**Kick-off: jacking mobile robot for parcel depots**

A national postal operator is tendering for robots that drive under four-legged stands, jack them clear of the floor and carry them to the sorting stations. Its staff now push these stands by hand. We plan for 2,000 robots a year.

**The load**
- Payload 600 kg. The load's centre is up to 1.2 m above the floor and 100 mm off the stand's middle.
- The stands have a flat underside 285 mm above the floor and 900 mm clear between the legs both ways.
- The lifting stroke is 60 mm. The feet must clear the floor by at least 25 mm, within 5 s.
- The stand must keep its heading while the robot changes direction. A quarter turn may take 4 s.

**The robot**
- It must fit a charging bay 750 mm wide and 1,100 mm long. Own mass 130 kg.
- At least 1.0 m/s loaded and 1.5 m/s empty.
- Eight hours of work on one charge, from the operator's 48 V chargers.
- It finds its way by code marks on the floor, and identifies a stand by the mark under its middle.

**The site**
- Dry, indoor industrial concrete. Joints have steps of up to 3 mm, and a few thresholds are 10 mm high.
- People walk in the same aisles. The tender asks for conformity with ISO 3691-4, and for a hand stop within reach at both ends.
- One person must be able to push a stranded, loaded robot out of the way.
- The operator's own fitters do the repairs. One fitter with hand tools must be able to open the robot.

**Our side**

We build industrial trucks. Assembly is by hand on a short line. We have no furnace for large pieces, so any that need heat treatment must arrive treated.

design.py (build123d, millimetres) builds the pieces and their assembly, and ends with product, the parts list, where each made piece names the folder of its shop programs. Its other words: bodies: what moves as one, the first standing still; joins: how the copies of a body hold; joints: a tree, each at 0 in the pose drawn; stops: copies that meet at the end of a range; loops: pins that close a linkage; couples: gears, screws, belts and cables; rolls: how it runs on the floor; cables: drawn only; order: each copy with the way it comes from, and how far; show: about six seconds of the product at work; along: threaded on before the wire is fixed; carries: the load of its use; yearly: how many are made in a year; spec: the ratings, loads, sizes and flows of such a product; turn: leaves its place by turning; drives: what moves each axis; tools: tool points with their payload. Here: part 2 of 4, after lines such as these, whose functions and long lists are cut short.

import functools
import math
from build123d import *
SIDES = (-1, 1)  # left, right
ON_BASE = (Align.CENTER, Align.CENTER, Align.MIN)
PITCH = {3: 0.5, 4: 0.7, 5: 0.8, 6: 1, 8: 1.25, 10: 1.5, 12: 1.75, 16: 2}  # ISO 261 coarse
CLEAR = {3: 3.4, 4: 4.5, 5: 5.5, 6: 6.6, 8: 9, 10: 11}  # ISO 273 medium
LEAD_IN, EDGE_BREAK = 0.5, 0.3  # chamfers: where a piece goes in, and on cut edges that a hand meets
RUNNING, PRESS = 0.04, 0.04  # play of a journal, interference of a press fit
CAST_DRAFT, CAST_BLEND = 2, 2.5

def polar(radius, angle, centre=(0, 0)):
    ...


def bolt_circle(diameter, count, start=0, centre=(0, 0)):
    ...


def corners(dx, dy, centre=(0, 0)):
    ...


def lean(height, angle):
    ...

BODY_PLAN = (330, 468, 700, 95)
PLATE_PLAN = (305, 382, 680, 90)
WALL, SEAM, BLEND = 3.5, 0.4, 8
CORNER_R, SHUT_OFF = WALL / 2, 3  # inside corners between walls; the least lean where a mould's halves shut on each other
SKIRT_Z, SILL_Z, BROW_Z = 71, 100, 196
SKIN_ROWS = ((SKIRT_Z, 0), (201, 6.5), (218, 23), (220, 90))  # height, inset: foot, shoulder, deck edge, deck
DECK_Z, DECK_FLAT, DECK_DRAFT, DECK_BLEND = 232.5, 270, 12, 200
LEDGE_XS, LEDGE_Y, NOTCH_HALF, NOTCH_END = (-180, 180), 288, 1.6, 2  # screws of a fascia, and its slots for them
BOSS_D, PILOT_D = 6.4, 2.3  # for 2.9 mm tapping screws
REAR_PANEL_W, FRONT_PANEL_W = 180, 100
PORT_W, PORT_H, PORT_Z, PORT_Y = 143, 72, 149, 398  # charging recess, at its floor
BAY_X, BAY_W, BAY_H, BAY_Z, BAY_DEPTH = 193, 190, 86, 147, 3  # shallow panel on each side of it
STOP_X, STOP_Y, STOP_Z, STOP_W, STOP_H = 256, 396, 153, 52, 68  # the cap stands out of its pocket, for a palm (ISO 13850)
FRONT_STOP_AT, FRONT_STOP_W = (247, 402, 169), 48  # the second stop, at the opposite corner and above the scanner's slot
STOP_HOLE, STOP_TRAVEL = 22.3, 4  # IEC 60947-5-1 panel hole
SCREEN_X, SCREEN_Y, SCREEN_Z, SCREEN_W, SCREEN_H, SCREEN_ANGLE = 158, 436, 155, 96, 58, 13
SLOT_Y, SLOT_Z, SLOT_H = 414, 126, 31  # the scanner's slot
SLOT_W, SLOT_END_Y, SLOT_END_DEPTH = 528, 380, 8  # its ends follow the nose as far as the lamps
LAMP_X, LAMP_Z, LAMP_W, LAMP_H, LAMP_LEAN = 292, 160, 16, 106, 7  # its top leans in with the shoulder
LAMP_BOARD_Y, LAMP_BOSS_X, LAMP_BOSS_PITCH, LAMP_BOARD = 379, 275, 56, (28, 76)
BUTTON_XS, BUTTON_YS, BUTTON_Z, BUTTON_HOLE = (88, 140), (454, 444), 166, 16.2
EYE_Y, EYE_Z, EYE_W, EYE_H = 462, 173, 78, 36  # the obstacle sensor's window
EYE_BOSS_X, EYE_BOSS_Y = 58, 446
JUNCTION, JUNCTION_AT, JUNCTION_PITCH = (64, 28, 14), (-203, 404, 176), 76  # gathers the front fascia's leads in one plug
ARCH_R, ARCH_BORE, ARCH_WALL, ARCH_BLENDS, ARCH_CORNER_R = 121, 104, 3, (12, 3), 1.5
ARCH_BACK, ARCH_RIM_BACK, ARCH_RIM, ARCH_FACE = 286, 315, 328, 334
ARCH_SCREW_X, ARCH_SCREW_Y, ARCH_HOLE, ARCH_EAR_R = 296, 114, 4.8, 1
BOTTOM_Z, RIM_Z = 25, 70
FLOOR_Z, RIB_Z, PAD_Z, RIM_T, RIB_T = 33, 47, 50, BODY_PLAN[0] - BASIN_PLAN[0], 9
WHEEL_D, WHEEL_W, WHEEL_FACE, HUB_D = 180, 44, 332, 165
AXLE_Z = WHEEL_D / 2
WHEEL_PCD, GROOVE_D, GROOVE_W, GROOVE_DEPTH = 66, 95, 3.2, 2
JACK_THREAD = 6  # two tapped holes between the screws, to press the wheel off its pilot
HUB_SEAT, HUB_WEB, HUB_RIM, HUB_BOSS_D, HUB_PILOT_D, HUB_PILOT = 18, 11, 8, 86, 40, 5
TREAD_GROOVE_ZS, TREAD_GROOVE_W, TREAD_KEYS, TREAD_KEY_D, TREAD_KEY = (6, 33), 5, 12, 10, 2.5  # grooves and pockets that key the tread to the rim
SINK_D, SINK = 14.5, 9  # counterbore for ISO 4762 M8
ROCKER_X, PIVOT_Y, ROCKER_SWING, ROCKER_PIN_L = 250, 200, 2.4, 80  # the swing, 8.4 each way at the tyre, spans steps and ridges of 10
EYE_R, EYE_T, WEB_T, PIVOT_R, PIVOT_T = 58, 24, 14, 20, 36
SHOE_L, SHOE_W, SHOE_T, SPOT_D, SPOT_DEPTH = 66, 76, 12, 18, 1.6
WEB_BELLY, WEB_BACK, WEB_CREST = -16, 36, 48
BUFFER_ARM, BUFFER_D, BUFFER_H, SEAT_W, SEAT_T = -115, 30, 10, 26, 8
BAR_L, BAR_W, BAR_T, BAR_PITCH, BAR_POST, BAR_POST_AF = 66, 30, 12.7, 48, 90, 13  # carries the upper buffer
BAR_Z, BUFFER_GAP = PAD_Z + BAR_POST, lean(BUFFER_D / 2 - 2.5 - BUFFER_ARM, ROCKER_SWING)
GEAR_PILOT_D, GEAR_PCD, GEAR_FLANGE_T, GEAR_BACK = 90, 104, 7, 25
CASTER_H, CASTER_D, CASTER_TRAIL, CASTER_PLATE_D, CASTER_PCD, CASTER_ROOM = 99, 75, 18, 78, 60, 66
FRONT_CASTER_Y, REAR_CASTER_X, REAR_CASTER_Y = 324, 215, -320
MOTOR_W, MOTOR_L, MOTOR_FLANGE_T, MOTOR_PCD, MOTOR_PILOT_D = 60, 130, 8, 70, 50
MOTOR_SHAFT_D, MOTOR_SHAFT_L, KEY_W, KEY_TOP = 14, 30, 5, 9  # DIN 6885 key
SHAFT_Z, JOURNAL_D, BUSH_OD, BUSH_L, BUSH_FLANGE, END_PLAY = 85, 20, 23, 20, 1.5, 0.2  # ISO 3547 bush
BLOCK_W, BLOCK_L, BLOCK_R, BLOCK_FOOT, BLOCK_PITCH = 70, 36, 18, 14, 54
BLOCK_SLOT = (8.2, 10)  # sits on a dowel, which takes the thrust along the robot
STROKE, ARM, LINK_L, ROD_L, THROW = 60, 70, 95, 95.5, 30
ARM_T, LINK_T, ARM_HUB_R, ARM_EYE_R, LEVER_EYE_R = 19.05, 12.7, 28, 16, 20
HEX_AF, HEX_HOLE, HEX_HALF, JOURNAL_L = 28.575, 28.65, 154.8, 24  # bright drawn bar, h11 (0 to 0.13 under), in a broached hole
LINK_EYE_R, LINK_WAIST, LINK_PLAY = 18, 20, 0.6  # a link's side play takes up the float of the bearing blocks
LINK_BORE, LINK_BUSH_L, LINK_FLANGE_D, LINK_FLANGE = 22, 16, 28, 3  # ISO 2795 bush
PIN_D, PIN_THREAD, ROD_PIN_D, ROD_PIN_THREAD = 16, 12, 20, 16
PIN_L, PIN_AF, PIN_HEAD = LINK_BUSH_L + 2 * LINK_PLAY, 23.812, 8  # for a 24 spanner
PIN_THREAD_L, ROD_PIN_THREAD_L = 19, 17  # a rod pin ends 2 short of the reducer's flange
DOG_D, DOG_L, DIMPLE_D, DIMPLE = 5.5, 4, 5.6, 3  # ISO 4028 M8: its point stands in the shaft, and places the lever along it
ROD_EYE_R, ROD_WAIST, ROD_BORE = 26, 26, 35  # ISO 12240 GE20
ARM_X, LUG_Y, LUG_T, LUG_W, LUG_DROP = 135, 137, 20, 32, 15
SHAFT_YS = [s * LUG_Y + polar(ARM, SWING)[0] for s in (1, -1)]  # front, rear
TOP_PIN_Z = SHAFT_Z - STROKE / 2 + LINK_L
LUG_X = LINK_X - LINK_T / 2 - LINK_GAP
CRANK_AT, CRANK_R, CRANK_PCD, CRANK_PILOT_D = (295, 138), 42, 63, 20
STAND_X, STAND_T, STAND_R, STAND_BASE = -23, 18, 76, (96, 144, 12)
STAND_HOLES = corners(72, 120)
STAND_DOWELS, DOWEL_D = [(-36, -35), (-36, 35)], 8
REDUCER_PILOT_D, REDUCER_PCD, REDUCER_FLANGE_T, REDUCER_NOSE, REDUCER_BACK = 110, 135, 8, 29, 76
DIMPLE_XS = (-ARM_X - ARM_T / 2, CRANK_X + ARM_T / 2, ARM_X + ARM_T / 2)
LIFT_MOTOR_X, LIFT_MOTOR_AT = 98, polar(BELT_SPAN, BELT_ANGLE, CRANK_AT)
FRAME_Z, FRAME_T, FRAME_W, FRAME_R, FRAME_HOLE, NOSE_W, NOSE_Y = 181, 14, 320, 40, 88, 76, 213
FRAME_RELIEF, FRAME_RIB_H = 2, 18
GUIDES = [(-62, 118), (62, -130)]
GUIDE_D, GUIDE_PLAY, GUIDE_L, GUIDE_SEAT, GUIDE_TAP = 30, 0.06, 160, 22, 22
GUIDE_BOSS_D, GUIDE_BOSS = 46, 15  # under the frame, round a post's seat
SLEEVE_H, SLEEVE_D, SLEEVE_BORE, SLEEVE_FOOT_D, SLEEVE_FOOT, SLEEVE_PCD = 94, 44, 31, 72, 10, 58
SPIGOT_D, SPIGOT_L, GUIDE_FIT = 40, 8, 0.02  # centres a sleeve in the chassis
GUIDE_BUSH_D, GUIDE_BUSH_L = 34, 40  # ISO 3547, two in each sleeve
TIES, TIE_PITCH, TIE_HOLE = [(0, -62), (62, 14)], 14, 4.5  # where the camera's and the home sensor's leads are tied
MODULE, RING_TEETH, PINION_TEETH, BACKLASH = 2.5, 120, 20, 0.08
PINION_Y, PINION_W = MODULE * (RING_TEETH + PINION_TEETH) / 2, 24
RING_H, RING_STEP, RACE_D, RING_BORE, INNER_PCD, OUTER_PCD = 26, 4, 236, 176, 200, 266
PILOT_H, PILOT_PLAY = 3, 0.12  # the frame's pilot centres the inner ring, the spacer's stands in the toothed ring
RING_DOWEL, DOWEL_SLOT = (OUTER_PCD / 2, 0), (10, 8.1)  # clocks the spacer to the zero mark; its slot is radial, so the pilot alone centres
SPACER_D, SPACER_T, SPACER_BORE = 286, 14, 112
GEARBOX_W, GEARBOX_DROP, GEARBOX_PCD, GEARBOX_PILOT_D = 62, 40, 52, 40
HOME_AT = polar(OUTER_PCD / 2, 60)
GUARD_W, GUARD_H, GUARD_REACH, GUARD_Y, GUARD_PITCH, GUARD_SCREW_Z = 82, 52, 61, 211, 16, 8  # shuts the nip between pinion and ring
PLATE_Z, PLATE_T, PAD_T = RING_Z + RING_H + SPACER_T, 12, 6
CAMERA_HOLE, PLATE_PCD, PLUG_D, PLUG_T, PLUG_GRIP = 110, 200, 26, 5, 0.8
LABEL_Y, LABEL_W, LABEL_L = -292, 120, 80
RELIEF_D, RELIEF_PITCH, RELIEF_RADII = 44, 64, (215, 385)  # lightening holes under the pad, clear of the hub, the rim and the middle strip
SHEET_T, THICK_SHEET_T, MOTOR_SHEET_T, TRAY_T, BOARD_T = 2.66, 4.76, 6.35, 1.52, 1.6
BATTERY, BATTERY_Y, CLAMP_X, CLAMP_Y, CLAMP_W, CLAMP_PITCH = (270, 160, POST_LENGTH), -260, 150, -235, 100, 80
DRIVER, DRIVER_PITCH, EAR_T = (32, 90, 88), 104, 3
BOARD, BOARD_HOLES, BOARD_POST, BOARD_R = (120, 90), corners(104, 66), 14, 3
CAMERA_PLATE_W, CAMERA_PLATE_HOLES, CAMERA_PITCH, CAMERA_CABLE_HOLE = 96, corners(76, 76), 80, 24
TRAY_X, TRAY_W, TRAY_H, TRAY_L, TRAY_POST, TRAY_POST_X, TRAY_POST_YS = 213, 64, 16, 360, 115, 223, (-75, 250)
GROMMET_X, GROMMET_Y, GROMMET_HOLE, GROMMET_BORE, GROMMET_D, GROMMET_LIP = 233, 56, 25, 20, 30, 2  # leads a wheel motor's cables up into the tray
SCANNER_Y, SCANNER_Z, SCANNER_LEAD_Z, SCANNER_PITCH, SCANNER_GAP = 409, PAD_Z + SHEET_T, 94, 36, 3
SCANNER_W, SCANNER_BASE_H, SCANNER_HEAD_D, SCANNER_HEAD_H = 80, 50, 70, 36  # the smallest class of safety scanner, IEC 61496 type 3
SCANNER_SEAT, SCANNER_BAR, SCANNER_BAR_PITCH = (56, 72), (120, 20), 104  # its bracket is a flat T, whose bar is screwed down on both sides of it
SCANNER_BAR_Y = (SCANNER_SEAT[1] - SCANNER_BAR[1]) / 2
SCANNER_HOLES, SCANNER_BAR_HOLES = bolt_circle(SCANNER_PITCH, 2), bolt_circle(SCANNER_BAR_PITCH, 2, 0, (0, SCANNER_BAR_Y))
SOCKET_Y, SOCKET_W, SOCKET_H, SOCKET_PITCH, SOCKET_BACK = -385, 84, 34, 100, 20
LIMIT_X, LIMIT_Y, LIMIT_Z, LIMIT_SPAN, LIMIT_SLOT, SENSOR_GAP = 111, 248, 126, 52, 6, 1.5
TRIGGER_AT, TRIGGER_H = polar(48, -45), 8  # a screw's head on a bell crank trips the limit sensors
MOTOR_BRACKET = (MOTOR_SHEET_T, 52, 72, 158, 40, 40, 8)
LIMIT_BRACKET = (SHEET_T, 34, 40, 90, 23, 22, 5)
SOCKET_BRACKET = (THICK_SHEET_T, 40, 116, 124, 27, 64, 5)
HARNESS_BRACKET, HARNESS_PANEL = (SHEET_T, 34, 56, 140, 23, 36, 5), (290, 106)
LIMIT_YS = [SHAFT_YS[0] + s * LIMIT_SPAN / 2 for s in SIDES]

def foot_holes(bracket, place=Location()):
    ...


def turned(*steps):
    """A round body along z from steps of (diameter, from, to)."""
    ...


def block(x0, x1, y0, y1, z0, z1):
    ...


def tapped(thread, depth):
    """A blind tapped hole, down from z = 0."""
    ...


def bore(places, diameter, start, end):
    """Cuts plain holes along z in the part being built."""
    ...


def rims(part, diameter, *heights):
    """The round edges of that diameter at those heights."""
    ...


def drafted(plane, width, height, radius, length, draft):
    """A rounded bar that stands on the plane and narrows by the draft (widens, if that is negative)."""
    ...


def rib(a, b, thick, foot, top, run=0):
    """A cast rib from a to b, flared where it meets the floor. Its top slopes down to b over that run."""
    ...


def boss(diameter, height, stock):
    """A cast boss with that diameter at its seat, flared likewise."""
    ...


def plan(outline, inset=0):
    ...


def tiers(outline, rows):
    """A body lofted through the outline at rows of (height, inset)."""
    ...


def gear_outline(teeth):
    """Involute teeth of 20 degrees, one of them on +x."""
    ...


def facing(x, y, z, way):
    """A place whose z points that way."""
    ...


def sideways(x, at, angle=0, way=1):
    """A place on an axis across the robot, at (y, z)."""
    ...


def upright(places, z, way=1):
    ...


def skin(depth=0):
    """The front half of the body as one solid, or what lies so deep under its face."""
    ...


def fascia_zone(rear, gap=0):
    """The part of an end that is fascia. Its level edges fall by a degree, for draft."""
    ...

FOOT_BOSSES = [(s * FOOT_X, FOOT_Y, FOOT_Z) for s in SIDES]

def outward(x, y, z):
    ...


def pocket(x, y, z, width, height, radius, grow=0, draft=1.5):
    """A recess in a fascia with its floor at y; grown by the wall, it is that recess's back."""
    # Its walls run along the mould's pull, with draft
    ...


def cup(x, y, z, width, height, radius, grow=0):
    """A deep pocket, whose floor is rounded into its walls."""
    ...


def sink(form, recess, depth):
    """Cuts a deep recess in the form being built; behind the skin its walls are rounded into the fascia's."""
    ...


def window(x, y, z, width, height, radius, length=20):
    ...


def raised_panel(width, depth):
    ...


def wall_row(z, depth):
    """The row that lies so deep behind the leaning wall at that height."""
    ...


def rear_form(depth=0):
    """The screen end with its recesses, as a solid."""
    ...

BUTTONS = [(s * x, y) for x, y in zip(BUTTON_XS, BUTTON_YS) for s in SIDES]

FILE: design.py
@functools.cache
def front_form(depth=0):
    """The lamp end with its recesses, as a solid."""
    with BuildPart() as back:
        add(tiers(BODY_PLAN, [wall_row(z, SLOT_END_DEPTH + depth) for z in (SILL_Z, BROW_Z)]))
        split(bisect_by=Plane.XZ.offset(depth - SLOT_Y))
    with BuildPart() as slot:
        add(pocket(0, SLOT_END_Y, SLOT_Z, SLOT_W, SLOT_H - 2 * lean(SLOT_Y - SLOT_END_Y, 1.5), 3, depth))
        add(back.part, mode=Mode.SUBTRACT)
        fillet(slot.edges(Select.NEW), CORNER_R)
        add(cup(*FRONT_STOP_AT, FRONT_STOP_W, FRONT_STOP_W, 12, depth))  # the stop's pocket shares a wall with it
    with BuildPart() as form:
        add([skin(depth), raised_panel(FRONT_PANEL_W, depth)])
        sink(form, slot.part, depth)
        add(pocket(0, EYE_Y, EYE_Z, EYE_W + 5, EYE_H + 5, EYE_H / 2 + 1, depth), mode=Mode.SUBTRACT)
        with Locations(*[outward(x, y - depth, BUTTON_Z) for x, y in BUTTONS]):
            Cone(11 + depth, 13 + depth, 20, align=ON_BASE, mode=Mode.SUBTRACT)
    return form.part


def screw_notches():
    """Open slots in a fascia's upper edge."""
    with BuildPart() as notches:
        with BuildSketch(Plane.XY.offset(DECK_Z - 10)):
            with Locations(*[(x, LEDGE_Y) for x in LEDGE_XS]):
                mouth = NOTCH_HALF + lean(12, SHUT_OFF)
                Polygon((-mouth, NOTCH_END - 12), (mouth, NOTCH_END - 12), (NOTCH_HALF, NOTCH_END), (-NOTCH_HALF, NOTCH_END), align=None)
        extrude(amount=12)
    return notches.part


def screw_bosses(places):
    with BuildPart() as bosses:
        with Locations(*[outward(*at) for at in places]):
            Cone(BOSS_D / 2 - 0.4, BOSS_D / 2 - 0.4 + lean(40, 1.2), 40, rotation=(0, 0, -90), align=ON_BASE)
        add(skin(WALL / 2), mode=Mode.INTERSECT)
    return bosses.part


def pilot_holes(places, depth):
    with Locations(*[outward(*at) for at in places]):
        Cone(PILOT_D / 2 + 0.05, PILOT_D / 2 + 0.05 - lean(depth, 0.6), depth, align=ON_BASE, mode=Mode.SUBTRACT)


def panel_holes(places, diameter):
    with Locations(*[outward(x, y - WALL, z) for x, y, z in places]):
        Cone(diameter / 2 + 0.1, diameter / 2, WALL, align=ON_BASE, mode=Mode.SUBTRACT)


def make_rear_fascia():
    with BuildPart() as fascia:
        add(rear_form())
        add(rear_form(WALL), mode=Mode.SUBTRACT)
        add(fascia_zone(rear=True), mode=Mode.INTERSECT)
        add(screw_bosses(FOOT_BOSSES))
        pilot_holes(FOOT_BOSSES, 10)
        add(window(0, PORT_Y, PORT_Z, SOCKET_W + 4, SOCKET_H + 4, 6), mode=Mode.SUBTRACT)
        add(window(SCREEN_X, SCREEN_Y, SCREEN_Z, SCREEN_W + 1, SCREEN_H + 2, 2, 40), mode=Mode.SUBTRACT)
        panel_holes([(STOP_X, STOP_Y, STOP_Z)], STOP_HOLE)
        add(screw_notches(), mode=Mode.SUBTRACT)
    return fascia.part


def lamp_slot(side, play=0):
    with BuildPart() as slot:
        for run in (0, 70):
            less = lean(run, 1.2)
            half_w, half_h = LAMP_W / 2 - less, LAMP_H / 2 - less
            spine = [(LAMP_X, LAMP_Z - half_h + play), (LAMP_X, SKIN_ROWS[1][0]), (LAMP_X - LAMP_LEAN, LAMP_Z + half_h)]
            with BuildSketch(Plane.XZ.offset(-350 - run)) as outline:
                Polygon(*[(side * x + half_w, z) for x, z in spine], *[(side * x - half_w, z) for x, z in spine[::-1]], align=None)
                fillet(outline.vertices(), 3 - less)
        loft(ruled=True)
    return slot.part


LAMP_BOSSES = [(s * LAMP_BOSS_X, LAMP_BOARD_Y, LAMP_Z + k * LAMP_BOSS_PITCH / 2) for s in SIDES for k in SIDES]
EYE_BOSSES = [(s * EYE_BOSS_X, EYE_BOSS_Y, EYE_Z) for s in SIDES]
JUNCTION_BOSSES = [(JUNCTION_AT[0] + s * JUNCTION_PITCH / 2, *JUNCTION_AT[1:]) for s in SIDES]


def make_front_fascia():
    with BuildPart() as fascia:
        add(front_form())
        add(front_form(WALL), mode=Mode.SUBTRACT)
        add(fascia_zone(rear=False), mode=Mode.INTERSECT)
        add(screw_bosses(LAMP_BOSSES + EYE_BOSSES + FOOT_BOSSES + JUNCTION_BOSSES))
        for places, depth in ((LAMP_BOSSES, 22), (EYE_BOSSES, 11), (FOOT_BOSSES + JUNCTION_BOSSES[:1], 10), (JUNCTION_BOSSES[1:], 22)):
            pilot_holes(places, depth)
        add([window(0, EYE_Y, EYE_Z, EYE_W + 1, EYE_H + 1, EYE_H / 2 - 1), lamp_slot(-1), lamp_slot(1), screw_notches()], mode=Mode.SUBTRACT)
        panel_holes([(x, y, BUTTON_Z) for x, y in BUTTONS], BUTTON_HOLE)
        panel_holes([FRONT_STOP_AT], STOP_HOLE)
        # The scanner's head stands in the slot
        with BuildSketch(Plane.XY.offset(SLOT_Z - SLOT_H / 2 - 6)):
            with Locations((0, SCANNER_Y)):
                Circle(SCANNER_HEAD_D / 2 + SCANNER_GAP)
                x, y = polar(SCANNER_HEAD_D / 2 + SCANNER_GAP, 3)
                Polygon((-x - 0.6, y - 11), (x + 0.6, y - 11), (x, y), (-x, y), align=None)
        extrude(amount=SLOT_H + 5, mode=Mode.SUBTRACT)
    return fascia.part


LENS_PROUD = 0.5


def make_right_lens():
    with BuildPart() as lens:
        add(lamp_slot(1, SEAM))
        add(skin(-LENS_PROUD), mode=Mode.INTERSECT)
        add(skin(BAY_DEPTH), mode=Mode.SUBTRACT)
    return lens.part


def make_left_lens():
    with BuildPart() as lens:
        add(make_right_lens())
        mirror(about=Plane.YZ, mode=Mode.REPLACE)
    return lens.part


def arch_section():
    """Radius and x of the arch: bore, face, rim, and back along the inside."""
    outside = [(ARCH_BORE - 0.4, ARCH_BACK), (ARCH_BORE + 0.4, ARCH_FACE), (ARCH_BORE + 5, ARCH_FACE), (ARCH_R - 0.3, ARCH_RIM), (ARCH_R, ARCH_RIM_BACK)]
    inside = [(ARCH_R - ARCH_WALL + 0.3, ARCH_RIM_BACK), (ARCH_R - ARCH_WALL, ARCH_RIM - 2.2), (ARCH_BORE + ARCH_WALL + 1, ARCH_FACE - 2.9), (ARCH_BORE + ARCH_WALL - 0.4, ARCH_FACE - 4), (ARCH_BORE + ARCH_WALL - 1.2, ARCH_BACK)]
    return outside, inside


ARCH_ENDS = Plane((0, BOTTOM_Z - AXLE_Z, ARCH_BACK), (1, 0, 0), (0, 1, -lean(1, SHUT_OFF)))


def make_wheel_arch():
    """Its axis is z; y is up."""
    outside, inside = arch_section()
    with BuildPart() as ears:  # they lie on the chassis
        with BuildSketch(Plane.XZ):
            Polygon((ARCH_BORE + 1, ARCH_BACK + 3), (ARCH_R - 1.2, ARCH_BACK + 3), (ARCH_R - 0.6, ARCH_RIM - 1), (ARCH_BORE + 1, ARCH_FACE - 1), align=None)
        revolve(axis=Axis.Z)
        add(drafted(Plane((0, RIM_Z - AXLE_Z + EAR_T / 2, ARCH_BACK)), 300, EAR_T - 0.3, 0.5, 50, -0.6), mode=Mode.INTERSECT)
    with BuildPart() as arch:
        with BuildSketch(Plane.XZ) as section:
            Polygon(*(outside + inside)[::-1], align=None)
            for corner, radius in [*zip(outside[2:], ARCH_BLENDS), *[(at, ARCH_CORNER_R) for at in inside[1:4]]]:
                fillet([v for v in section.vertices() if math.dist((v.X, v.Y), corner) < 0.01], radius)
        revolve(axis=Axis.Z)
        add(ears.part)
        fillet([e for e in arch.edges(Select.NEW) if abs((e @ 0).Z - (e @ 1).Z) > 0.01], ARCH_EAR_R)
        with BuildSketch(Plane.XZ.offset(AXLE_Z - RIM_Z)):
            with Locations(*[(s * ARCH_SCREW_Y, ARCH_SCREW_X) for s in SIDES]):
                Circle(ARCH_HOLE / 2)
        extrude(amount=-EAR_T, mode=Mode.SUBTRACT)
        split(bisect_by=ARCH_ENDS)
    return arch.part


# ---------------------------------------------------------------- wheels and rockers

def hub_casting(stock=0):
    """The outer face is z = 0, the inner one z = WHEEL_W."""
    rim, seat = HUB_D / 2 - HUB_RIM, HUB_BOSS_D / 2
    with BuildPart() as casting:
        with BuildSketch(Plane.XZ) as section:
            Polygon((0, -stock), (HUB_D / 2 + 1.6 * stock, -stock), (HUB_D / 2 + stock, WHEEL_W + stock), (rim + lean(stock, 3), WHEEL_W + stock),
                    (rim - lean(WHEEL_W - HUB_WEB, 3), HUB_WEB), (seat + lean(HUB_SEAT - HUB_WEB, 10), HUB_WEB), (seat - lean(stock, 10), HUB_SEAT + stock), (0, HUB_SEAT + stock), align=None)
            fillet([v for v in section.vertices() if abs(v.Y - HUB_WEB) < 0.01], 4)
        revolve(axis=Axis.Z)
    return casting.part


WHEEL_HOLES, JACK_HOLES = bolt_circle(WHEEL_PCD, 6), bolt_circle(WHEEL_PCD, 2, 90)


def tread_keys():
    """What the tread fills in the rim: two grooves hold it sideways, the pockets between them take its torque."""
    with BuildPart() as keys:
        with BuildSketch(Plane.XZ):
            with Locations(*[(HUB_D / 2 - TREAD_KEY, z) for z in TREAD_GROOVE_ZS]):
                Rectangle(2 * TREAD_KEY, TREAD_GROOVE_W, align=Align.MIN)
        revolve(axis=Axis.Z)
        with PolarLocations(HUB_D / 2, TREAD_KEYS), Locations((0, 0, WHEEL_W / 2)):
            Cylinder(TREAD_KEY_D / 2, 2 * TREAD_KEY, rotation=(0, 90, 0))
    return keys.part


def make_wheel_hub():
    with BuildPart() as hub:
        add(hub_casting())
        add(tread_keys(), mode=Mode.SUBTRACT)
        bore([(0, 0)], HUB_PILOT_D, HUB_SEAT - HUB_PILOT, HUB_SEAT)
        chamfer(rims(hub, HUB_PILOT_D, HUB_SEAT), LEAD_IN)
        bore(WHEEL_HOLES, CLEAR[8], 0, HUB_SEAT)
        bore(WHEEL_HOLES, SINK_D, 0, SINK)
        bore(JACK_HOLES, JACK_THREAD, 0, HUB_SEAT)
        with BuildSketch():
            Circle((GROOVE_D + GROOVE_W) / 2)
            Circle((GROOVE_D - GROOVE_W) / 2, mode=Mode.SUBTRACT)
        extrude(amount=GROOVE_DEPTH, mode=Mode.SUBTRACT)
        chamfer([e for size in (SINK_D, GROOVE_D - GROOVE_W, GROOVE_D + GROOVE_W) for e in rims(hub, size, 0)], EDGE_BREAK)
    return hub.part


def make_tyre():
    """A slightly crowned tread, keyed and bonded to the blasted and primed rim."""
    edge = WHEEL_D / 2 - 0.8
    with BuildPart() as tyre:
        with BuildSketch(Plane.XZ) as section:
            with BuildLine():
                Polyline((edge, WHEEL_W), (HUB_D / 2, WHEEL_W), (HUB_D / 2, 0), (edge, 0))
                ThreePointArc((edge, 0), (WHEEL_D / 2, WHEEL_W / 2), (edge, WHEEL_W))
            make_face()
            fillet([v for v in section.vertices() if abs(v.X - edge) < 0.01], 3)
        revolve(axis=Axis.Z)
        add(tread_keys())
    return tyre.part


SEAL_L, SEAL_W, SEAL_T = 42, 24, 0.5


def make_hub_seal():
    with BuildPart() as seal:
        with BuildSketch():
            SlotOverall(SEAL_L, SEAL_W)
        extrude(amount=SEAL_T)
    return seal.part


ROCKER_EYE = (-PIVOT_Y, AXLE_Z - SHAFT_Z)
SHOE_AT = (FRONT_CASTER_Y - PIVOT_Y, CASTER_H - SHAFT_Z)
GEAR_HOLES = bolt_circle(GEAR_PCD, 8, 22.5)
SHOE_HOLES = bolt_circle(CASTER_PCD, 4, 45, (SHOE_AT[0], 0))
BUFFER_SEATS = (PAD_Z + BUFFER_H + BUFFER_GAP - SHAFT_Z, BAR_Z - BUFFER_H - BUFFER_GAP - SHAFT_Z)  # lower, upper


def cast_foot(centre, sole, length, width, thick, stock):
    """A foot that stands out to both sides of the parting plane z = 0; its sole is milled flat at y = sole."""
    slope = lean(width / 2, CAST_DRAFT)
    low, high = sole - slope - (stock or 4), sole + thick + slope + SPOT_DEPTH
    with BuildPart() as foot:
        add(drafted(Plane((centre, (low + high) / 2, 0)), length, high - low, 3, width / 2, CAST_DRAFT))
        mirror(about=Plane.XY)
        if not stock:
            split(bisect_by=Plane.XZ.offset(-sole), keep=Keep.BOTTOM)
    return foot.part


def foot_bolts(places, sole, thick, thread, spot):
    """Cuts spot-faced holes along y through a cast foot."""
    with Locations(*[facing(x, sole, z, (0, 1, 0)) for x, z in places]):
        add(turned((CLEAR[thread], 0, thick), (spot, thick, thick + 5)), mode=Mode.SUBTRACT)


def rocker_casting(stock=0):
    """About its pivot, x forward and y up; it is the same on both sides of the robot."""
    with BuildPart() as casting:
        with BuildSketch() as web:
            Polygon((ROCKER_EYE[0] + 44, WEB_BELLY), (SHOE_AT[0] - CASTER_ROOM - 2, WEB_BELLY), (SHOE_AT[0] - CASTER_PLATE_D / 2 - 8, SHOE_AT[1] + 3), (SHOE_AT[0] + 28, SHOE_AT[1] + 3),
                    (SHOE_AT[0] + 28, SHOE_AT[1] + 19), (0, WEB_CREST), (BUFFER_ARM + BUFFER_D, WEB_BACK), (ROCKER_EYE[0] + 40, WEB_BACK), align=None)
            fillet(web.vertices(), 5)
        extrude(amount=WEB_T / 2, taper=CAST_DRAFT)
        for at, radius, thick in ((ROCKER_EYE, EYE_R, EYE_T), ((0, 0), PIVOT_R, PIVOT_T)):
            with Locations(at):
                Cone(radius + 0.5, radius + 0.5 - lean(thick / 2 + stock, CAST_DRAFT), thick / 2 + stock, align=ON_BASE)
        with Locations(ROCKER_EYE):
            Cone(GEAR_PILOT_D / 2 - 3, GEAR_PILOT_D / 2 - 2, EYE_T, align=ON_BASE, mode=Mode.SUBTRACT)
        mirror(about=Plane.XY)
        add(cast_foot(*SHOE_AT, SHOE_L, SHOE_W, SHOE_T, stock))
        with Locations(*[Location((BUFFER_ARM, y, 0), angle) for y, angle in zip(BUFFER_SEATS, (0, 180))]):
            add(cast_foot(0, 0, BUFFER_D + 2, SEAT_W, SEAT_T, stock))
    return casting.part


def make_rocker():
    with BuildPart() as rocker:
        add(rocker_casting())
        for at, diameter, thick in ((ROCKER_EYE, GEAR_PILOT_D, EYE_T), ((0, 0), JOURNAL_D, PIVOT_T)):
            bore([at], diameter, -thick / 2, thick / 2)
            chamfer(rims(rocker, diameter, -thick / 2, thick / 2), LEAD_IN)
        with Locations(ROCKER_EYE):
            bore(GEAR_HOLES, 6, -EYE_T / 2, EYE_T / 2)
        foot_bolts(SHOE_HOLES, SHOE_AT[1], SHOE_T, 8, SPOT_D)
    return rocker.part


BAR_HOLES = bolt_circle(BAR_PITCH, 2)


def make_buffer_bar():
    """Spans a rocker on two posts; the upper buffer is screwed into its underside"""
    with BuildPart() as bar:
        with BuildSketch():
            RectangleRounded(BAR_L, BAR_W, 6)
        extrude(amount=BAR_T)
        bore(BAR_HOLES, CLEAR[8], 0, BAR_T)
        bore([(0, 0)], 6, 0, BAR_T)
    return bar.part


def make_rocker_pin():
    """Its middle is pressed into the rocker; its ends are f7 journals for the wrapped bushes."""
    end, seat, journal = ROCKER_PIN_L / 2, PIVOT_T / 2, JOURNAL_D - RUNNING
    with BuildPart() as pin:
        add(turned((journal, -end, end), (JOURNAL_D + PRESS, -seat, seat)))
        chamfer(rims(pin, journal, -end, end), 1)
    return pin.part


def block_section():
    foot = PAD_Z - SHAFT_Z
    with BuildSketch() as section:
        Circle(BLOCK_R)
        with Locations((0, foot)):
            Rectangle(2 * BLOCK_R, -foot, align=ON_BASE[1:])
            Rectangle(BLOCK_W, BLOCK_FOOT, align=ON_BASE[1:])
            Rectangle(*BLOCK_SLOT, align=ON_BASE[1:], mode=Mode.SUBTRACT)
        fillet([v for v in section.vertices() if v.Y < -1], 1.5)
    return section.sketch


def make_bearing_block():
    """A slice of an extrusion, about its bore; y is up."""
    with BuildPart() as housing:
        extrude(block_section(), BLOCK_L / 2, both=True)
        bore([(0, 0)], BUSH_OD, -BLOCK_L / 2, BLOCK_L / 2)
        chamfer(rims(housing, BUSH_OD, BLOCK_L / 2), LEAD_IN)
        with Locations(*[facing(s * BLOCK_PITCH / 2, PAD_Z - SHAFT_Z, 0, (0, 1, 0)) for s in SIDES]):
            Cylinder(CLEAR[8] / 2, BLOCK_FOOT, align=ON_BASE, mode=Mode.SUBTRACT)
    return housing.part


# ---------------------------------------------------------------- lift

SET_SCREW_ANGLE = 210  # square to a flat of the hexagon


def make_cross_shaft():
    end = HEX_HALF + JOURNAL_L
    with BuildPart() as shaft:
        with BuildSketch():
            RegularPolygon(HEX_AF / 2, 6, major_radius=False)
        extrude(amount=HEX_HALF, both=True)
        Cylinder((JOURNAL_D - RUNNING) / 2, 2 * end)
        chamfer(rims(shaft, JOURNAL_D - RUNNING, -end, end), 1)
        with Locations(*[Plane((*polar(HEX_AF / 2, SET_SCREW_ANGLE), z), z_dir=(*polar(1, SET_SCREW_ANGLE), 0)) for z in DIMPLE_XS]):
            Hole(DIMPLE_D / 2, DIMPLE)
    return shaft.part


def arms_outline(hub, eye, length, angles):
    flank = math.degrees(math.acos((hub - eye) / length))
    with BuildSketch() as outline:
        Circle(hub)
        for angle in angles:
            tip = polar(length, angle)
            Polygon(polar(hub, angle - flank), polar(eye, angle - flank, tip), polar(eye, angle + flank, tip), polar(hub, angle + flank), align=None)
            with Locations(tip):
                Circle(eye)
        if len(angles) == 2:
            fillet([v for v in outline.vertices() if abs(v.Y) < 0.01 and v.X > 0], 25)
    return outline.sketch


def hex_lever(eye, angles, thread):
    with BuildPart() as lever:
        with BuildSketch():
            add(arms_outline(ARM_HUB_R, eye, ARM, angles))
            RegularPolygon(HEX_HOLE / 2, 6, major_radius=False, mode=Mode.SUBTRACT)
        extrude(amount=ARM_T)
        bore([polar(ARM, angle) for angle in angles], thread, 0, ARM_T)
        with Locations(Plane((0, 0, ARM_T / 2), z_dir=(*polar(1, SET_SCREW_ANGLE), 0))):
            Cylinder(4, ARM_HUB_R + 1, align=ON_BASE, mode=Mode.SUBTRACT)
    return lever.part


def make_bell_crank():
    with BuildPart() as lever:
        add(hex_lever(ARM_EYE_R, (-45, 45), PIN_THREAD))
        bore([TRIGGER_AT], 8, 0, ARM_T)
    return lever.part


def make_drive_lever():
    return hex_lever(LEVER_EYE_R, (-45,), ROD_PIN_THREAD)


def link_outline(length, eye, waist):
    with BuildSketch() as outline:
        Rectangle(length, waist, align=(Align.MIN, Align.CENTER))
        with Locations((0, 0), (length, 0)):
            Circle(eye)
        fillet([v for v in outline.vertices() if abs(abs(v.Y) - waist / 2) < 0.01], 15)
    return outline.sketch


def link(length, eye, waist, hole):
    with BuildPart() as bar:
        extrude(link_outline(length, eye, waist), LINK_T / 2, both=True)
        bore([(0, 0), (length, 0)], hole, -LINK_T / 2, LINK_T / 2)
        chamfer(rims(bar, hole, LINK_T / 2), LEAD_IN)
    return bar.part


def make_lift_link():
    return link(LINK_L, LINK_EYE_R, LINK_WAIST, LINK_BORE)


def make_tie_rod():
    return link(2 * LUG_Y, LINK_EYE_R, LINK_WAIST, LINK_BORE)


def make_connecting_rod():
    return link(ROD_L, ROD_EYE_R, ROD_WAIST, ROD_BORE - PRESS)


def relief(thread):
    """Diameter and width of a thread's undercut."""
    return thread - 1.4 * PITCH[thread], 3


def shoulder_pin(diameter, thread, length):
    """It is tightened on its shoulder, z = 0, and leaves the bush free."""
    neck, width = relief(thread)
    with BuildPart() as pin:
        with BuildSketch(Plane.XY.offset(PIN_L)):
            RegularPolygon(PIN_AF / 2, 6, major_radius=False)
        extrude(amount=PIN_HEAD)
        add(turned((thread, -length, -width), (neck, -width, 0), (diameter - RUNNING, 0, PIN_L)))
        chamfer(rims(pin, thread, -length), (thread - neck) / 2)
    return pin.part


def make_link_pin():
    """Its thread is locked and tightened to 35 N m, as its shoulder may stand on aluminium."""
    return shoulder_pin(PIN_D, PIN_THREAD, PIN_THREAD_L)


def make_rod_pin():
    """Its thread is locked and tightened to 90 N m."""
    return shoulder_pin(ROD_PIN_D, ROD_PIN_THREAD, ROD_PIN_THREAD_L)


CRANK_HOLES = bolt_circle(CRANK_PCD, 8)[1:]


def make_crank():
    """The face on the reducer is z = 0."""
    with BuildPart() as crank:
        extrude(arms_outline(CRANK_R, LEVER_EYE_R, THROW, (0,)), ARM_T)
        bore([(0, 0)], CRANK_PILOT_D, 0, ARM_T)
        bore([(THROW, 0)], ROD_PIN_THREAD, 0, ARM_T)
        with Locations(*upright(CRANK_HOLES, ARM_T)):
            CounterBoreHole(CLEAR[8] / 2, SINK_D / 2, SINK)
    return crank.part

REDUCER_HOLES = bolt_circle(REDUCER_PCD, 8, 22.5)
STAND_SOLE, STAND_SPOT_D, STAND_STEP, STAND_LEDGE = PAD_Z - CRANK_AT[1], 20, 2, 15.2


def stand_casting(stock=0):
    """About the reducer's axis; x is forward, y up."""
    width, length, thick = STAND_BASE
    with BuildPart() as casting:
        with BuildSketch():
            with BuildLine():
                knee = polar(STAND_R, -8)
                ThreePointArc(knee, (0, STAND_R), (-knee[0], knee[1]))
                toe = knee[0] - lean(knee[1] - STAND_SOLE - 4, 8)
                Polyline((-knee[0], knee[1]), (-toe, STAND_SOLE + 4), (toe, STAND_SOLE + 4), knee)
            make_face()
        extrude(amount=STAND_T / 2 + STAND_STEP, taper=CAST_DRAFT)
        Cone(REDUCER_PILOT_D / 2 - 3, REDUCER_PILOT_D / 2 - 2, STAND_T, align=ON_BASE, mode=Mode.SUBTRACT)
        mirror(about=Plane.XY)
        split(bisect_by=Plane.XY.offset(-STAND_T / 2))  # only the reducer's side is milled
        add(cast_foot(0, STAND_SOLE, length, width, thick, stock))
    return casting.part


def make_reducer_stand():
    with BuildPart() as stand:
        add(stand_casting())
        add(block(-100, 100, STAND_SOLE + STAND_LEDGE, 100, STAND_T / 2, STAND_T), mode=Mode.SUBTRACT)
        bore([(0, 0)], REDUCER_PILOT_D, -STAND_T / 2, STAND_T / 2)
        chamfer(rims(stand, REDUCER_PILOT_D, STAND_T / 2), LEAD_IN)
        bore(REDUCER_HOLES, 5, -STAND_T / 2, STAND_T / 2)
        foot_bolts([(y, x) for x, y in STAND_HOLES], STAND_SOLE, STAND_BASE[2], 10, STAND_SPOT_D)
        with Locations(*[facing(y, STAND_SOLE, x, (0, 1, 0)) for x, y in STAND_DOWELS]):
            Cylinder(DOWEL_D / 2 + 0.01, 20, align=ON_BASE, mode=Mode.SUBTRACT)
    return stand.part


def make_guide_sleeve():
    """Its sole is z = 0."""
    with BuildPart() as sleeve:
        add(turned((SPIGOT_D - GUIDE_FIT, -SPIGOT_L, 0), (SLEEVE_FOOT_D, 0, SLEEVE_FOOT), (SLEEVE_D, SLEEVE_FOOT, SLEEVE_H)))
        fillet(rims(sleeve, SLEEVE_D, SLEEVE_FOOT), 0.4)
        add(turned((SLEEVE_BORE, -SPIGOT_L, SLEEVE_H), (GUIDE_BUSH_D, SLEEVE_H - 2 * GUIDE_BUSH_L, SLEEVE_H)), mode=Mode.SUBTRACT)
        chamfer(rims(sleeve, GUIDE_BUSH_D, SLEEVE_H) + rims(sleeve, SLEEVE_D, SLEEVE_H) + rims(sleeve, SPIGOT_D - GUIDE_FIT, -SPIGOT_L), LEAD_IN)
        bore(bolt_circle(SLEEVE_PCD, 4, 45), CLEAR[6], 0, SLEEVE_FOOT)
    return sleeve.part


def make_guide_post():
    """Its head, which ends at z = 0, is pressed into the lift frame and held by a screw. Raised, 76 of it stay in the bushes."""
    with BuildPart() as post:
        add(turned((GUIDE_D + PRESS, -GUIDE_SEAT, 0), (GUIDE_D - GUIDE_PLAY, -GUIDE_L, -GUIDE_SEAT)))
        chamfer(rims(post, GUIDE_D + PRESS, 0) + rims(post, GUIDE_D - GUIDE_PLAY, -GUIDE_L), 1)
        add(tapped(8, GUIDE_TAP), mode=Mode.SUBTRACT)
    return post.part


INNER_HOLES = bolt_circle(INNER_PCD, 8, 22.5)
OUTER_HOLES = bolt_circle(OUTER_PCD, 8, 22.5)
PLATE_HOLES = bolt_circle(PLATE_PCD, 8)
GEARBOX_HOLES = bolt_circle(GEARBOX_PCD, 4, 45, (0, PINION_Y))
FRAME_SEATS = [((0, PINION_Y), GEARBOX_W + 8), (HOME_AT, 26)]
LUG_PIN_Z = TOP_PIN_Z - FRAME_Z
LUG_PLACES = [sideways(s * LUG_X, (y, LUG_PIN_Z), way=-s) for s in SIDES for y in (-LUG_Y, LUG_Y)]
GUARD_HOLES, GUARD_TAP = [(s * GUARD_PITCH / 2, GUARD_Y, GUARD_SCREW_Z) for s in SIDES], 9
TIE_HOLES = [p for at in TIES for p in bolt_circle(TIE_PITCH, 2, 0, at)]


def frame_casting(stock=0):
    """The seats underneath are z = 0. The flat top reaches past the ring's teeth and catches their grease."""
    top = Plane((0, 0, FRAME_T + 3), (-1, 0, 0), (0, 0, -1))
    with BuildPart() as casting:
        with BuildSketch(top) as outline:
            RectangleRounded(FRAME_W, FRAME_W, FRAME_R)
            with Locations((0, NOSE_Y / 2)):
                RectangleRounded(NOSE_W, NOSE_Y, 25)
            fillet([v for v in outline.vertices() if abs(v.Y - FRAME_W / 2) + abs(abs(v.X) - NOSE_W / 2) < 0.01], 15)
        extrude(amount=FRAME_T + 3 - FRAME_RELIEF, taper=CAST_DRAFT)
        split(bisect_by=Plane.XY.offset(FRAME_T), keep=Keep.BOTTOM)
        if stock:
            with Locations((0, 0, FRAME_T)):
                Cone(RACE_D / 2 + stock, RACE_D / 2, stock, align=ON_BASE)
        with Locations((0, 0, FRAME_T)):
            pilot = (RING_BORE - PILOT_PLAY) / 2
            add(boss(2 * (pilot + stock), PILOT_H, stock) if stock else turned((2 * pilot, 0, PILOT_H)))
        with Locations(*upright(GUIDES, FRAME_RELIEF, -1)):
            add(boss(GUIDE_BOSS_D, FRAME_RELIEF + GUIDE_BOSS, stock))
        for at, diameter in FRAME_SEATS:
            with Locations((*at, -stock)):
                Cone(diameter / 2 - lean(stock, 10), diameter / 2 + lean(FRAME_RELIEF, 10), FRAME_RELIEF + stock, align=ON_BASE)
        for s in SIDES:
            x = s * (LUG_X - LUG_T / 2)
            add(rib((x, -LUG_Y), (x, LUG_Y), RIB_T + 1, FRAME_RELIEF, -FRAME_RIB_H))
            for y in (-LUG_Y, LUG_Y):  # lugs, whose outer flanks are milled
                add(rib((x + s * 1.5, y - LUG_W / 2 - 2), (x + s * 1.5, y + LUG_W / 2 + 2), LUG_T + 5, FRAME_RELIEF, LUG_PIN_Z - LUG_DROP))
        with Locations((0, 0, -1)):
            Cone(FRAME_HOLE / 2 + lean(22, CAST_DRAFT), FRAME_HOLE / 2, 22, align=ON_BASE, mode=Mode.SUBTRACT)
    return casting.part


def make_lift_frame():
    with BuildPart() as frame:
        add(frame_casting())
        add([block(*sorted((s * LUG_X, s * (LUG_X + 10))), -FRAME_W, FRAME_W, -60, 0) for s in SIDES], mode=Mode.SUBTRACT)
        with Locations(*LUG_PLACES):
            Cylinder(PIN_THREAD / 2, LUG_T + 3, align=ON_BASE, mode=Mode.SUBTRACT)
        bore(GUIDES, GUIDE_D, -GUIDE_BOSS, GUIDE_SEAT - GUIDE_BOSS)
        bore([(0, PINION_Y)], GEARBOX_PILOT_D, 0, FRAME_T)
        bore(TIE_HOLES, TIE_HOLE, 0, FRAME_T + PILOT_H)
        add(block(-NOSE_W, NOSE_W, GUARD_Y, NOSE_Y, 0, FRAME_T), mode=Mode.SUBTRACT)
        with Locations(*[facing(*at, (0, 1, 0)) for at in GUARD_HOLES]):
            add(tapped(4, GUARD_TAP), mode=Mode.SUBTRACT)
        chamfer(rims(frame, GUIDE_D, -GUIDE_BOSS) + rims(frame, GEARBOX_PILOT_D, 0) + rims(frame, RING_BORE - PILOT_PLAY, FRAME_T + PILOT_H), LEAD_IN)
        for places, thread in ((INNER_HOLES, 8), (CAMERA_PLATE_HOLES, 4), ([HOME_AT], 12)):
            bore(places, thread, 0, FRAME_T + PILOT_H)
        for places, thread in ((GUIDES, 8), (GEARBOX_HOLES, 5)):
            with Locations(*upright(places, FRAME_T)):
                CounterSinkHole(CLEAR[thread] / 2, 1.12 * thread, FRAME_T, 90)
    return frame.part


# ---------------------------------------------------------------- turntable

def keyed_bore(start, end):
    """Cuts a bore with a DIN 6885 keyway for a 14 mm shaft."""
    bore([(0, 0)], MOTOR_SHAFT_D, start, end)
    add(block(0, KEY_TOP + 0.3, -KEY_W / 2, KEY_W / 2, start, end), mode=Mode.SUBTRACT)


def make_pinion():
    with BuildPart() as pinion:
        extrude(gear_outline(PINION_TEETH), PINION_W)
        keyed_bore(0, PINION_W)
    return pinion.part


def make_spacer():
    with BuildPart() as spacer:
        add(turned((RACE_D - PILOT_PLAY, -PILOT_H, 0), (SPACER_D, 0, SPACER_T)))
        chamfer(rims(spacer, RACE_D - PILOT_PLAY, -PILOT_H), LEAD_IN)
        bore([(0, 0)], SPACER_BORE, -PILOT_H, SPACER_T)
        bore(PLATE_HOLES, 8, -PILOT_H, SPACER_T)
        with BuildSketch(), Locations(RING_DOWEL):
            SlotOverall(*DOWEL_SLOT)
        extrude(amount=SPACER_T, mode=Mode.SUBTRACT)
        with Locations(*upright(OUTER_HOLES, SPACER_T)):
            CounterBoreHole(CLEAR[8] / 2, SINK_D / 2, SINK)
    return spacer.part


RELIEF_GRID = [(i * RELIEF_PITCH, (j + 0.5) * RELIEF_PITCH) for i in (-4, -3, -2, 2, 3, 4) for j in range(-5, 5)]
RELIEF_HOLES = [at for at in RELIEF_GRID if RELIEF_RADII[0] < math.hypot(*at) < RELIEF_RADII[1]]


def make_lift_plate():
    with BuildPart() as plate:
        extrude(plan(PLATE_PLAN), PLATE_T)
        bore([(0, 0)], CAMERA_HOLE, 0, PLATE_T)
        chamfer([e for face in plate.faces().filter_by(Axis.Z) for e in face.edges()], EDGE_BREAK)
        bore(RELIEF_HOLES, RELIEF_D, 0, PLATE_T)
        with Locations(*upright(PLATE_HOLES, PLATE_T)):
            CounterSinkHole(CLEAR[8] / 2, 1.12 * 8, PLATE_T, 90)  # ISO 10642
    return plate.part


def make_pad():
    with BuildPart() as pad:
        with BuildSketch():
            add(plan(PLATE_PLAN, 1))
            Circle(CAMERA_HOLE / 2 + 1, mode=Mode.SUBTRACT)
            with Locations(*PLATE_HOLES):
                Circle((PLUG_D - PLUG_GRIP) / 2, mode=Mode.SUBTRACT)
            with Locations((0, LABEL_Y)):
                RectangleRounded(LABEL_W, LABEL_L, 2, mode=Mode.SUBTRACT)
        extrude(amount=PAD_T)
    return pad.part


def make_pad_plug():
    with BuildPart() as plug:
        Cylinder(PLUG_D / 2, PLUG_T, align=ON_BASE)
    return plug.part


# ---------------------------------------------------------------- sheet metal

def bend_radius(thickness):
    return thickness if thickness < 6 else 8


def angle_bracket(sizes):
    """The heel lies along y, the foot toward +x."""
    t, foot, width, height, _, _, _ = sizes
    with BuildPart() as bracket:
        with BuildSketch(Plane.XZ) as section:
            Polygon((0, 0), (foot, 0), (foot, t), (t, t), (t, height), (0, height), align=None)
            for corner, radius in ((0, bend_radius(t) + t), (t, bend_radius(t))):
                fillet([v for v in section.vertices() if abs(v.X - corner) + abs(v.Y - corner) < 0.01], radius)
        extrude(amount=width / 2, both=True)
        fillet(bracket.edges().filter_by(Axis.Z).group_by(Axis.X)[-1], 4)
        bore(foot_holes(sizes), CLEAR[sizes[6]], 0, t)
    return bracket.part


MOTOR_HOLES = bolt_circle(MOTOR_PCD, 4, 45)


def make_motor_bracket():
    with BuildPart() as bracket:
        add(angle_bracket(MOTOR_BRACKET))
        with BuildSketch():  # slots to tension the belt
            with Locations(*foot_holes(MOTOR_BRACKET)):
                SlotCenterToCenter(8, CLEAR[8], rotation=90)
        extrude(amount=MOTOR_SHEET_T, mode=Mode.SUBTRACT)
        with BuildSketch(Plane.YZ):
            with Locations((0, LIFT_MOTOR_AT[1] - PAD_Z)):
                Circle(MOTOR_PILOT_D / 2 + 0.25)
                with Locations(*MOTOR_HOLES):
                    Circle(5 / 2)
        extrude(amount=MOTOR_SHEET_T, mode=Mode.SUBTRACT)
    return bracket.part


def make_limit_bracket():
    with BuildPart() as bracket:
        add(angle_bracket(LIMIT_BRACKET))
        with BuildSketch(Plane.YZ):  # an arm that reaches over the cross shaft
            with Locations((SHAFT_YS[0] - LIMIT_Y, LIMIT_Z - PAD_Z)):
                RectangleRounded(LIMIT_SPAN + 28, 2 * (LIMIT_BRACKET[3] - LIMIT_Z + PAD_Z), 4)
        extrude(amount=SHEET_T)
        with BuildSketch(Plane.YZ):
            with Locations(*[(y - LIMIT_Y, LIMIT_Z - PAD_Z) for y in LIMIT_YS]):
                SlotCenterToCenter(LIMIT_SLOT, 12.5)
        extrude(amount=SHEET_T, mode=Mode.SUBTRACT)
    return bracket.part


def make_scanner_bracket():
    with BuildPart() as bracket:
        with BuildSketch() as outline:
            Rectangle(*SCANNER_SEAT)
            with Locations((0, SCANNER_BAR_Y)):
                Rectangle(*SCANNER_BAR)
            fillet(outline.vertices(), 4)
        extrude(amount=SHEET_T)
        bore(SCANNER_HOLES, CLEAR[4], 0, SHEET_T)
        bore(SCANNER_BAR_HOLES, CLEAR[5], 0, SHEET_T)
    return bracket.part


def make_socket_bracket():
    with BuildPart() as bracket:
        add(angle_bracket(SOCKET_BRACKET))
        with BuildSketch(Plane.YZ):
            with Locations((0, PORT_Z - PAD_Z)):
                RectangleRounded(60, 24, 5)
                with GridLocations(SOCKET_PITCH, 0, 2, 1):
                    Circle(5 / 2)
        extrude(amount=THICK_SHEET_T, mode=Mode.SUBTRACT)
    return bracket.part


def make_harness_bracket():
    """Before the battery; the cables that cross the robot and the lift frame's loops are tied to it."""
    with BuildPart() as bracket:
        add(angle_bracket(HARNESS_BRACKET))
        with BuildSketch(Plane.YZ):
            with Locations((0, HARNESS_BRACKET[3] - HARNESS_PANEL[1] / 2)):
                RectangleRounded(*HARNESS_PANEL, 6)
                with GridLocations(210, 0, 2, 1), GridLocations(60, 18, 2, 6):
                    Circle(TIE_HOLE / 2, mode=Mode.SUBTRACT)
        extrude(amount=SHEET_T)
    return bracket.part


CAMERA_HOLES = bolt_circle(CAMERA_PITCH, 2)


def make_camera_plate():
    with BuildPart() as plate:
        with BuildSketch():
            RectangleRounded(CAMERA_PLATE_W, CAMERA_PLATE_W, 10)
            Circle(CAMERA_CABLE_HOLE / 2, mode=Mode.SUBTRACT)
        extrude(amount=THICK_SHEET_T)
        bore(CAMERA_PLATE_HOLES, 4.8, 0, THICK_SHEET_T)
        bore(CAMERA_HOLES, 4, 0, THICK_SHEET_T)
    return plate.part


def make_battery_plate():
    with BuildPart() as plate:
        with BuildSketch():
            RectangleRounded(2 * CLAMP_X + 22, CLAMP_W, 30)
            with GridLocations(CLAMP_PITCH, 0, 3, 1):
                RectangleRounded(50, CLAMP_W - 44, 6, mode=Mode.SUBTRACT)
        extrude(amount=SHEET_T)
        bore(bolt_circle(2 * CLAMP_X, 2) + bolt_circle(CLAMP_PITCH, 2), CLEAR[5], 0, SHEET_T)
    return plate.part


def channel(width, height, length):
    """Along y, from x = 0."""
    with BuildPart() as bent:
        with BuildSketch(Plane.XZ):
            with Locations((width / 2, height)):
                RectangleRounded(width, 2 * height, 2 * TRAY_T)
                RectangleRounded(width - 2 * TRAY_T, 2 * (height - TRAY_T), TRAY_T, mode=Mode.SUBTRACT)
                Rectangle(width, height, align=ON_BASE[1:], mode=Mode.SUBTRACT)
        extrude(amount=length / 2, both=True)
    return bent.part


def make_pinion_guard():
    """Its y is up; its cheeks are notched to reach over the lift frame."""
    foot = -GUARD_H / 2
    with BuildPart() as guard:
        add(channel(GUARD_W, GUARD_REACH, GUARD_H))
        add(block(0, GUARD_W, foot, foot + FRAME_T - FRAME_RELIEF + 1, GUARD_REACH - 25, GUARD_REACH), mode=Mode.SUBTRACT)
        bore(bolt_circle(GUARD_PITCH, 2, 0, (GUARD_W / 2, foot + GUARD_SCREW_Z - FRAME_RELIEF)), CLEAR[4], 0, TRAY_T)
    return guard.part


def make_cable_tray():
    """With slots for cable ties, and a grommet's hole for either side of the robot."""
    with BuildPart() as tray:
        add(channel(TRAY_W, TRAY_H, TRAY_L))
        with BuildSketch():
            with Locations((TRAY_W / 2, 0)):
                with GridLocations(28, 100, 2, 3):
                    SlotOverall(10, 4, rotation=90)
        extrude(amount=TRAY_T, mode=Mode.SUBTRACT)
        bore([(TRAY_POST_X - TRAY_X, y - sum(TRAY_POST_YS) / 2) for y in TRAY_POST_YS], CLEAR[5], 0, TRAY_T)
        bore([(GROMMET_X - TRAY_X, s * (GROMMET_Y - sum(TRAY_POST_YS) / 2)) for s in SIDES], GROMMET_HOLE, 0, TRAY_T)
    return tray.part


def circuit_board(size, holes):
    with BuildPart() as board:
        with BuildSketch():
            RectangleRounded(*size, BOARD_R)
        extrude(amount=BOARD_T)
        bore(holes, 3.2, 0, BOARD_T)
    return board.part


LAMP_BOARD_X = LAMP_BOSS_X + 8
LAMP_BOARD_HOLES = [(LAMP_BOSS_X - LAMP_BOARD_X, s * LAMP_BOSS_PITCH / 2) for s in SIDES]


def make_control_board():
    return circuit_board(BOARD, BOARD_HOLES)


def make_power_board():
    return circuit_board(BOARD, BOARD_HOLES)


def make_lamp_board():
    return circuit_board(LAMP_BOARD, LAMP_BOARD_HOLES)


# ---------------------------------------------------------------- bought parts

HEADS = {  # diameter, height, key
    "ISO4762": {3: (5.5, 3, 2.5), 4: (7, 4, 3), 5: (8.5, 5, 4), 6: (10, 6, 5), 8: (13, 8, 6), 10: (16, 10, 8)},
    "ISO7380": {4: (7.6, 2.2, 2.5), 6: (10.5, 3.3, 4), 8: (14, 4.4, 5)},
    "ISO10642": {4: (8.96, 0, 2.5), 5: (11.2, 0, 3), 8: (17.92, 0, 5)},
    "ISO4026": {4: (4, 0, 2)},
    "ISO4028": {8: (8, 0, 4)},
    "TAPPING": {2.9: (5.5, 2.4, 2)},
}


def hexagon(across, start, end, mode=Mode.ADD):
    with BuildSketch(Plane.XY.offset(start), mode=Mode.PRIVATE) as sketch:
        RegularPolygon(across / 2, 6, major_radius=False)
    extrude(sketch.sketch, end - start, mode=mode)


def make_screw(name, washer=0):
    kind, size = name.split()
    thread, length = (float(v) for v in size.lstrip("M").split("x"))
    head, height, key = HEADS[kind][thread]
    with BuildPart() as screw:
        dog = DOG_L * (kind == "ISO4028")
        add(turned((thread, dog - length, 0)))
        chamfer(rims(screw, thread, dog - length), thread / 10)
        if dog:
            add(turned((DOG_D, -length, dog - length)))
        if washer:
            add(turned((head + 3.5, -washer, 0)))
        if height:
            add(turned((head, 0, height)))
            fillet(rims(screw, head, height), height * (0.1 if kind == "ISO4762" else 0.6))
        elif head > thread:
            Cone(thread / 2, head / 2, (head - thread) / 2, align=(Align.CENTER, Align.CENTER, Align.MAX))
        hexagon(key, height - 0.42 * thread, height, Mode.SUBTRACT)
    return screw.part


def make_ring(hole, *steps):
    """Bushes, washers and plain bearings."""
    with BuildPart() as ring:
        add(turned(*steps))
        bore([(0, 0)], hole, -100, 100)
    return ring.part


def make_dowel(diameter, length):
    with BuildPart() as dowel:
        add(turned((diameter, 0, length)))
        chamfer(rims(dowel, diameter, 0, length), 0.8)
    return dowel.part


def make_nut(thread, across, height):
    with BuildPart() as nut:
        hexagon(across, 0, height)
        bore([(0, 0)], thread, 0, height)
    return nut.part


def make_standoff(thread, length, flats=None):
    with BuildPart() as standoff:
        hexagon(flats or 2 * thread, 0, length)
        add(turned((thread, -2 * thread, 0)))
        bore([(0, 0)], thread, length - 2.5 * thread, length)
    return standoff.part


def make_grommet():
    with BuildPart() as grommet:
        add(make_ring(GROMMET_BORE, (GROMMET_D, -GROMMET_LIP, 0), (GROMMET_HOLE, 0, TRAY_T), (GROMMET_D, TRAY_T, TRAY_T + GROMMET_LIP)))
        fillet([e for size in (GROMMET_BORE, GROMMET_D) for e in rims(grommet, size, -GROMMET_LIP, TRAY_T + GROMMET_LIP)], 1.5)
    return grommet.part


def make_buffer():
    with BuildPart() as buffer:
        add(turned((6, -10, 0), (BUFFER_D, 0, BUFFER_H)))
        fillet(rims(buffer, BUFFER_D, BUFFER_H), 3)
    return buffer.part


CASTER_PLATE_T, CASTER_HEAD, KINGPIN_D, CASTER_AXLE_D, CASTER_LEG, CASTER_TREAD = 10, 20, 20, 15, 14, 24
CASTER_CROWN = 3


def make_caster_plate():
    with BuildPart() as plate:
        add(turned((CASTER_PLATE_D, -CASTER_PLATE_T, 0), (KINGPIN_D - 0.1, -CASTER_HEAD - 0.1, -CASTER_PLATE_T), (KINGPIN_D + 8, -CASTER_HEAD - 2, -CASTER_HEAD - 0.1)))
        bore(bolt_circle(CASTER_PCD, 4, 45), 8, -CASTER_PLATE_T, 0)
    return plate.part


def make_caster_fork():
    axle = (-CASTER_TRAIL, CASTER_D / 2 - CASTER_H)
    with BuildPart() as fork:
        add(turned((CASTER_PLATE_D - 4, -CASTER_HEAD, -CASTER_PLATE_T - 1), (50, -CASTER_PLATE_T - 1, -CASTER_PLATE_T - 0.1)))
        with BuildSketch(Plane.YZ):
            Polygon((-34, -CASTER_HEAD), (axle[0] - 14, axle[1] - 13), (axle[0] + 11, axle[1] - 13), (30, -CASTER_HEAD), align=None)
            with Locations(axle):
                Circle(CASTER_AXLE_D / 2, mode=Mode.SUBTRACT)
        extrude(amount=CASTER_LEG / 2, both=True)
        add(turned((KINGPIN_D, -CASTER_HEAD, 0), (KINGPIN_D + 10, -CASTER_HEAD - 3, -CASTER_HEAD)), mode=Mode.SUBTRACT)
    return fork.part


def make_caster_wheels():
    """Hard, crowned treads, which swivel lightly when the robot spins under its load."""
    near, edge = CASTER_LEG / 2 + 0.3, CASTER_D / 2 - CASTER_CROWN
    far = near + CASTER_TREAD
    with BuildPart() as wheels:
        with BuildSketch(Plane.XZ) as section:
            with BuildLine():
                Polyline((edge, far), (0, far), (0, near), (edge, near))
                ThreePointArc((edge, near), (CASTER_D / 2, (near + far) / 2), (edge, far))
            make_face()
            fillet([v for v in section.vertices() if abs(v.X - edge) < 0.01], 3)
        revolve(axis=Axis.Z)
        add(turned((CASTER_AXLE_D - 0.1, 0, near)))
        mirror(about=Plane.XY)  # each wheel turns by itself on the axle
    return wheels.part


MOTOR_PLUG_Z, MOTOR_PLUG, MOTOR_PLUG_H = -108, 24, 14


def make_servo_motor():
    """Flange, stator, brake and encoder cap; the flange's face is z = 0."""
    with BuildPart() as motor:
        for start, end, less in ((-MOTOR_FLANGE_T, 0, 0), (-68, -MOTOR_FLANGE_T, 1), (-102, -68, 0), (-MOTOR_L, -102, 2)):
            with BuildSketch(Plane.XY.offset(start)):
                RectangleRounded(MOTOR_W - less, MOTOR_W - less, 4)
                if end:
                    with Locations(*corners(MOTOR_W, MOTOR_W)):
                        RectangleRounded(21, 21, 4, mode=Mode.SUBTRACT)
            extrude(amount=end - start)
        add(turned((MOTOR_PILOT_D - 0.02, 0, 3)))
        with Locations((0, MOTOR_W / 2, MOTOR_PLUG_Z)):
            Box(MOTOR_PLUG, 2 * MOTOR_PLUG_H, MOTOR_PLUG)
        bore(MOTOR_HOLES, CLEAR[5], -MOTOR_FLANGE_T, 0)
        add(turned((MOTOR_SHAFT_D + 0.06, -94, 3), (31, -64.1, -13.9), (47, -84.1, -79.9)), mode=Mode.SUBTRACT)
    return motor.part


def shaft_key(start, end):
    add(block(0, KEY_TOP, (RUNNING - KEY_W) / 2, (KEY_W - RUNNING) / 2, start, end))


def make_servo_rotor():
    """Shaft, magnets and brake disc."""
    with BuildPart() as rotor:
        add(turned((MOTOR_SHAFT_D - 0.01, -93, MOTOR_SHAFT_L), (30, -64, -14), (46, -84, -80)))
        chamfer(rims(rotor, MOTOR_SHAFT_D - 0.01, MOTOR_SHAFT_L), LEAD_IN)
        shaft_key(8, MOTOR_SHAFT_L - 2)
    return rotor.part


COUPLING_D, COUPLING_L, SUN_D, SUN_L = 26, 33, 12, 42


def motor_seat(place, reach=SUN_L):
    """Cuts a reducer's pilot, coupling room and tapped holes for the servo."""
    with Locations(place):
        add(turned((MOTOR_PILOT_D, 0, 3.5), (COUPLING_D + 0.1, 3.5, COUPLING_L + 0.1), (SUN_D + 0.1, COUPLING_L, reach + 1)), mode=Mode.SUBTRACT)
        bore(MOTOR_HOLES, 5, 0, 12)


def make_input_shaft(reach=SUN_L):
    """A reducer's clamp hub and sun shaft, from the motor's face."""
    with BuildPart() as shaft:
        add(turned((COUPLING_D, 5, COUPLING_L), (SUN_D, COUPLING_L, reach)))
        keyed_bore(0, MOTOR_SHAFT_L)
    return shaft.part


GEAR_X = ROCKER_X - EYE_T / 2
GEAR_NOSE, OUTPUT_D = WHEEL_FACE - HUB_SEAT - GEAR_X, 80
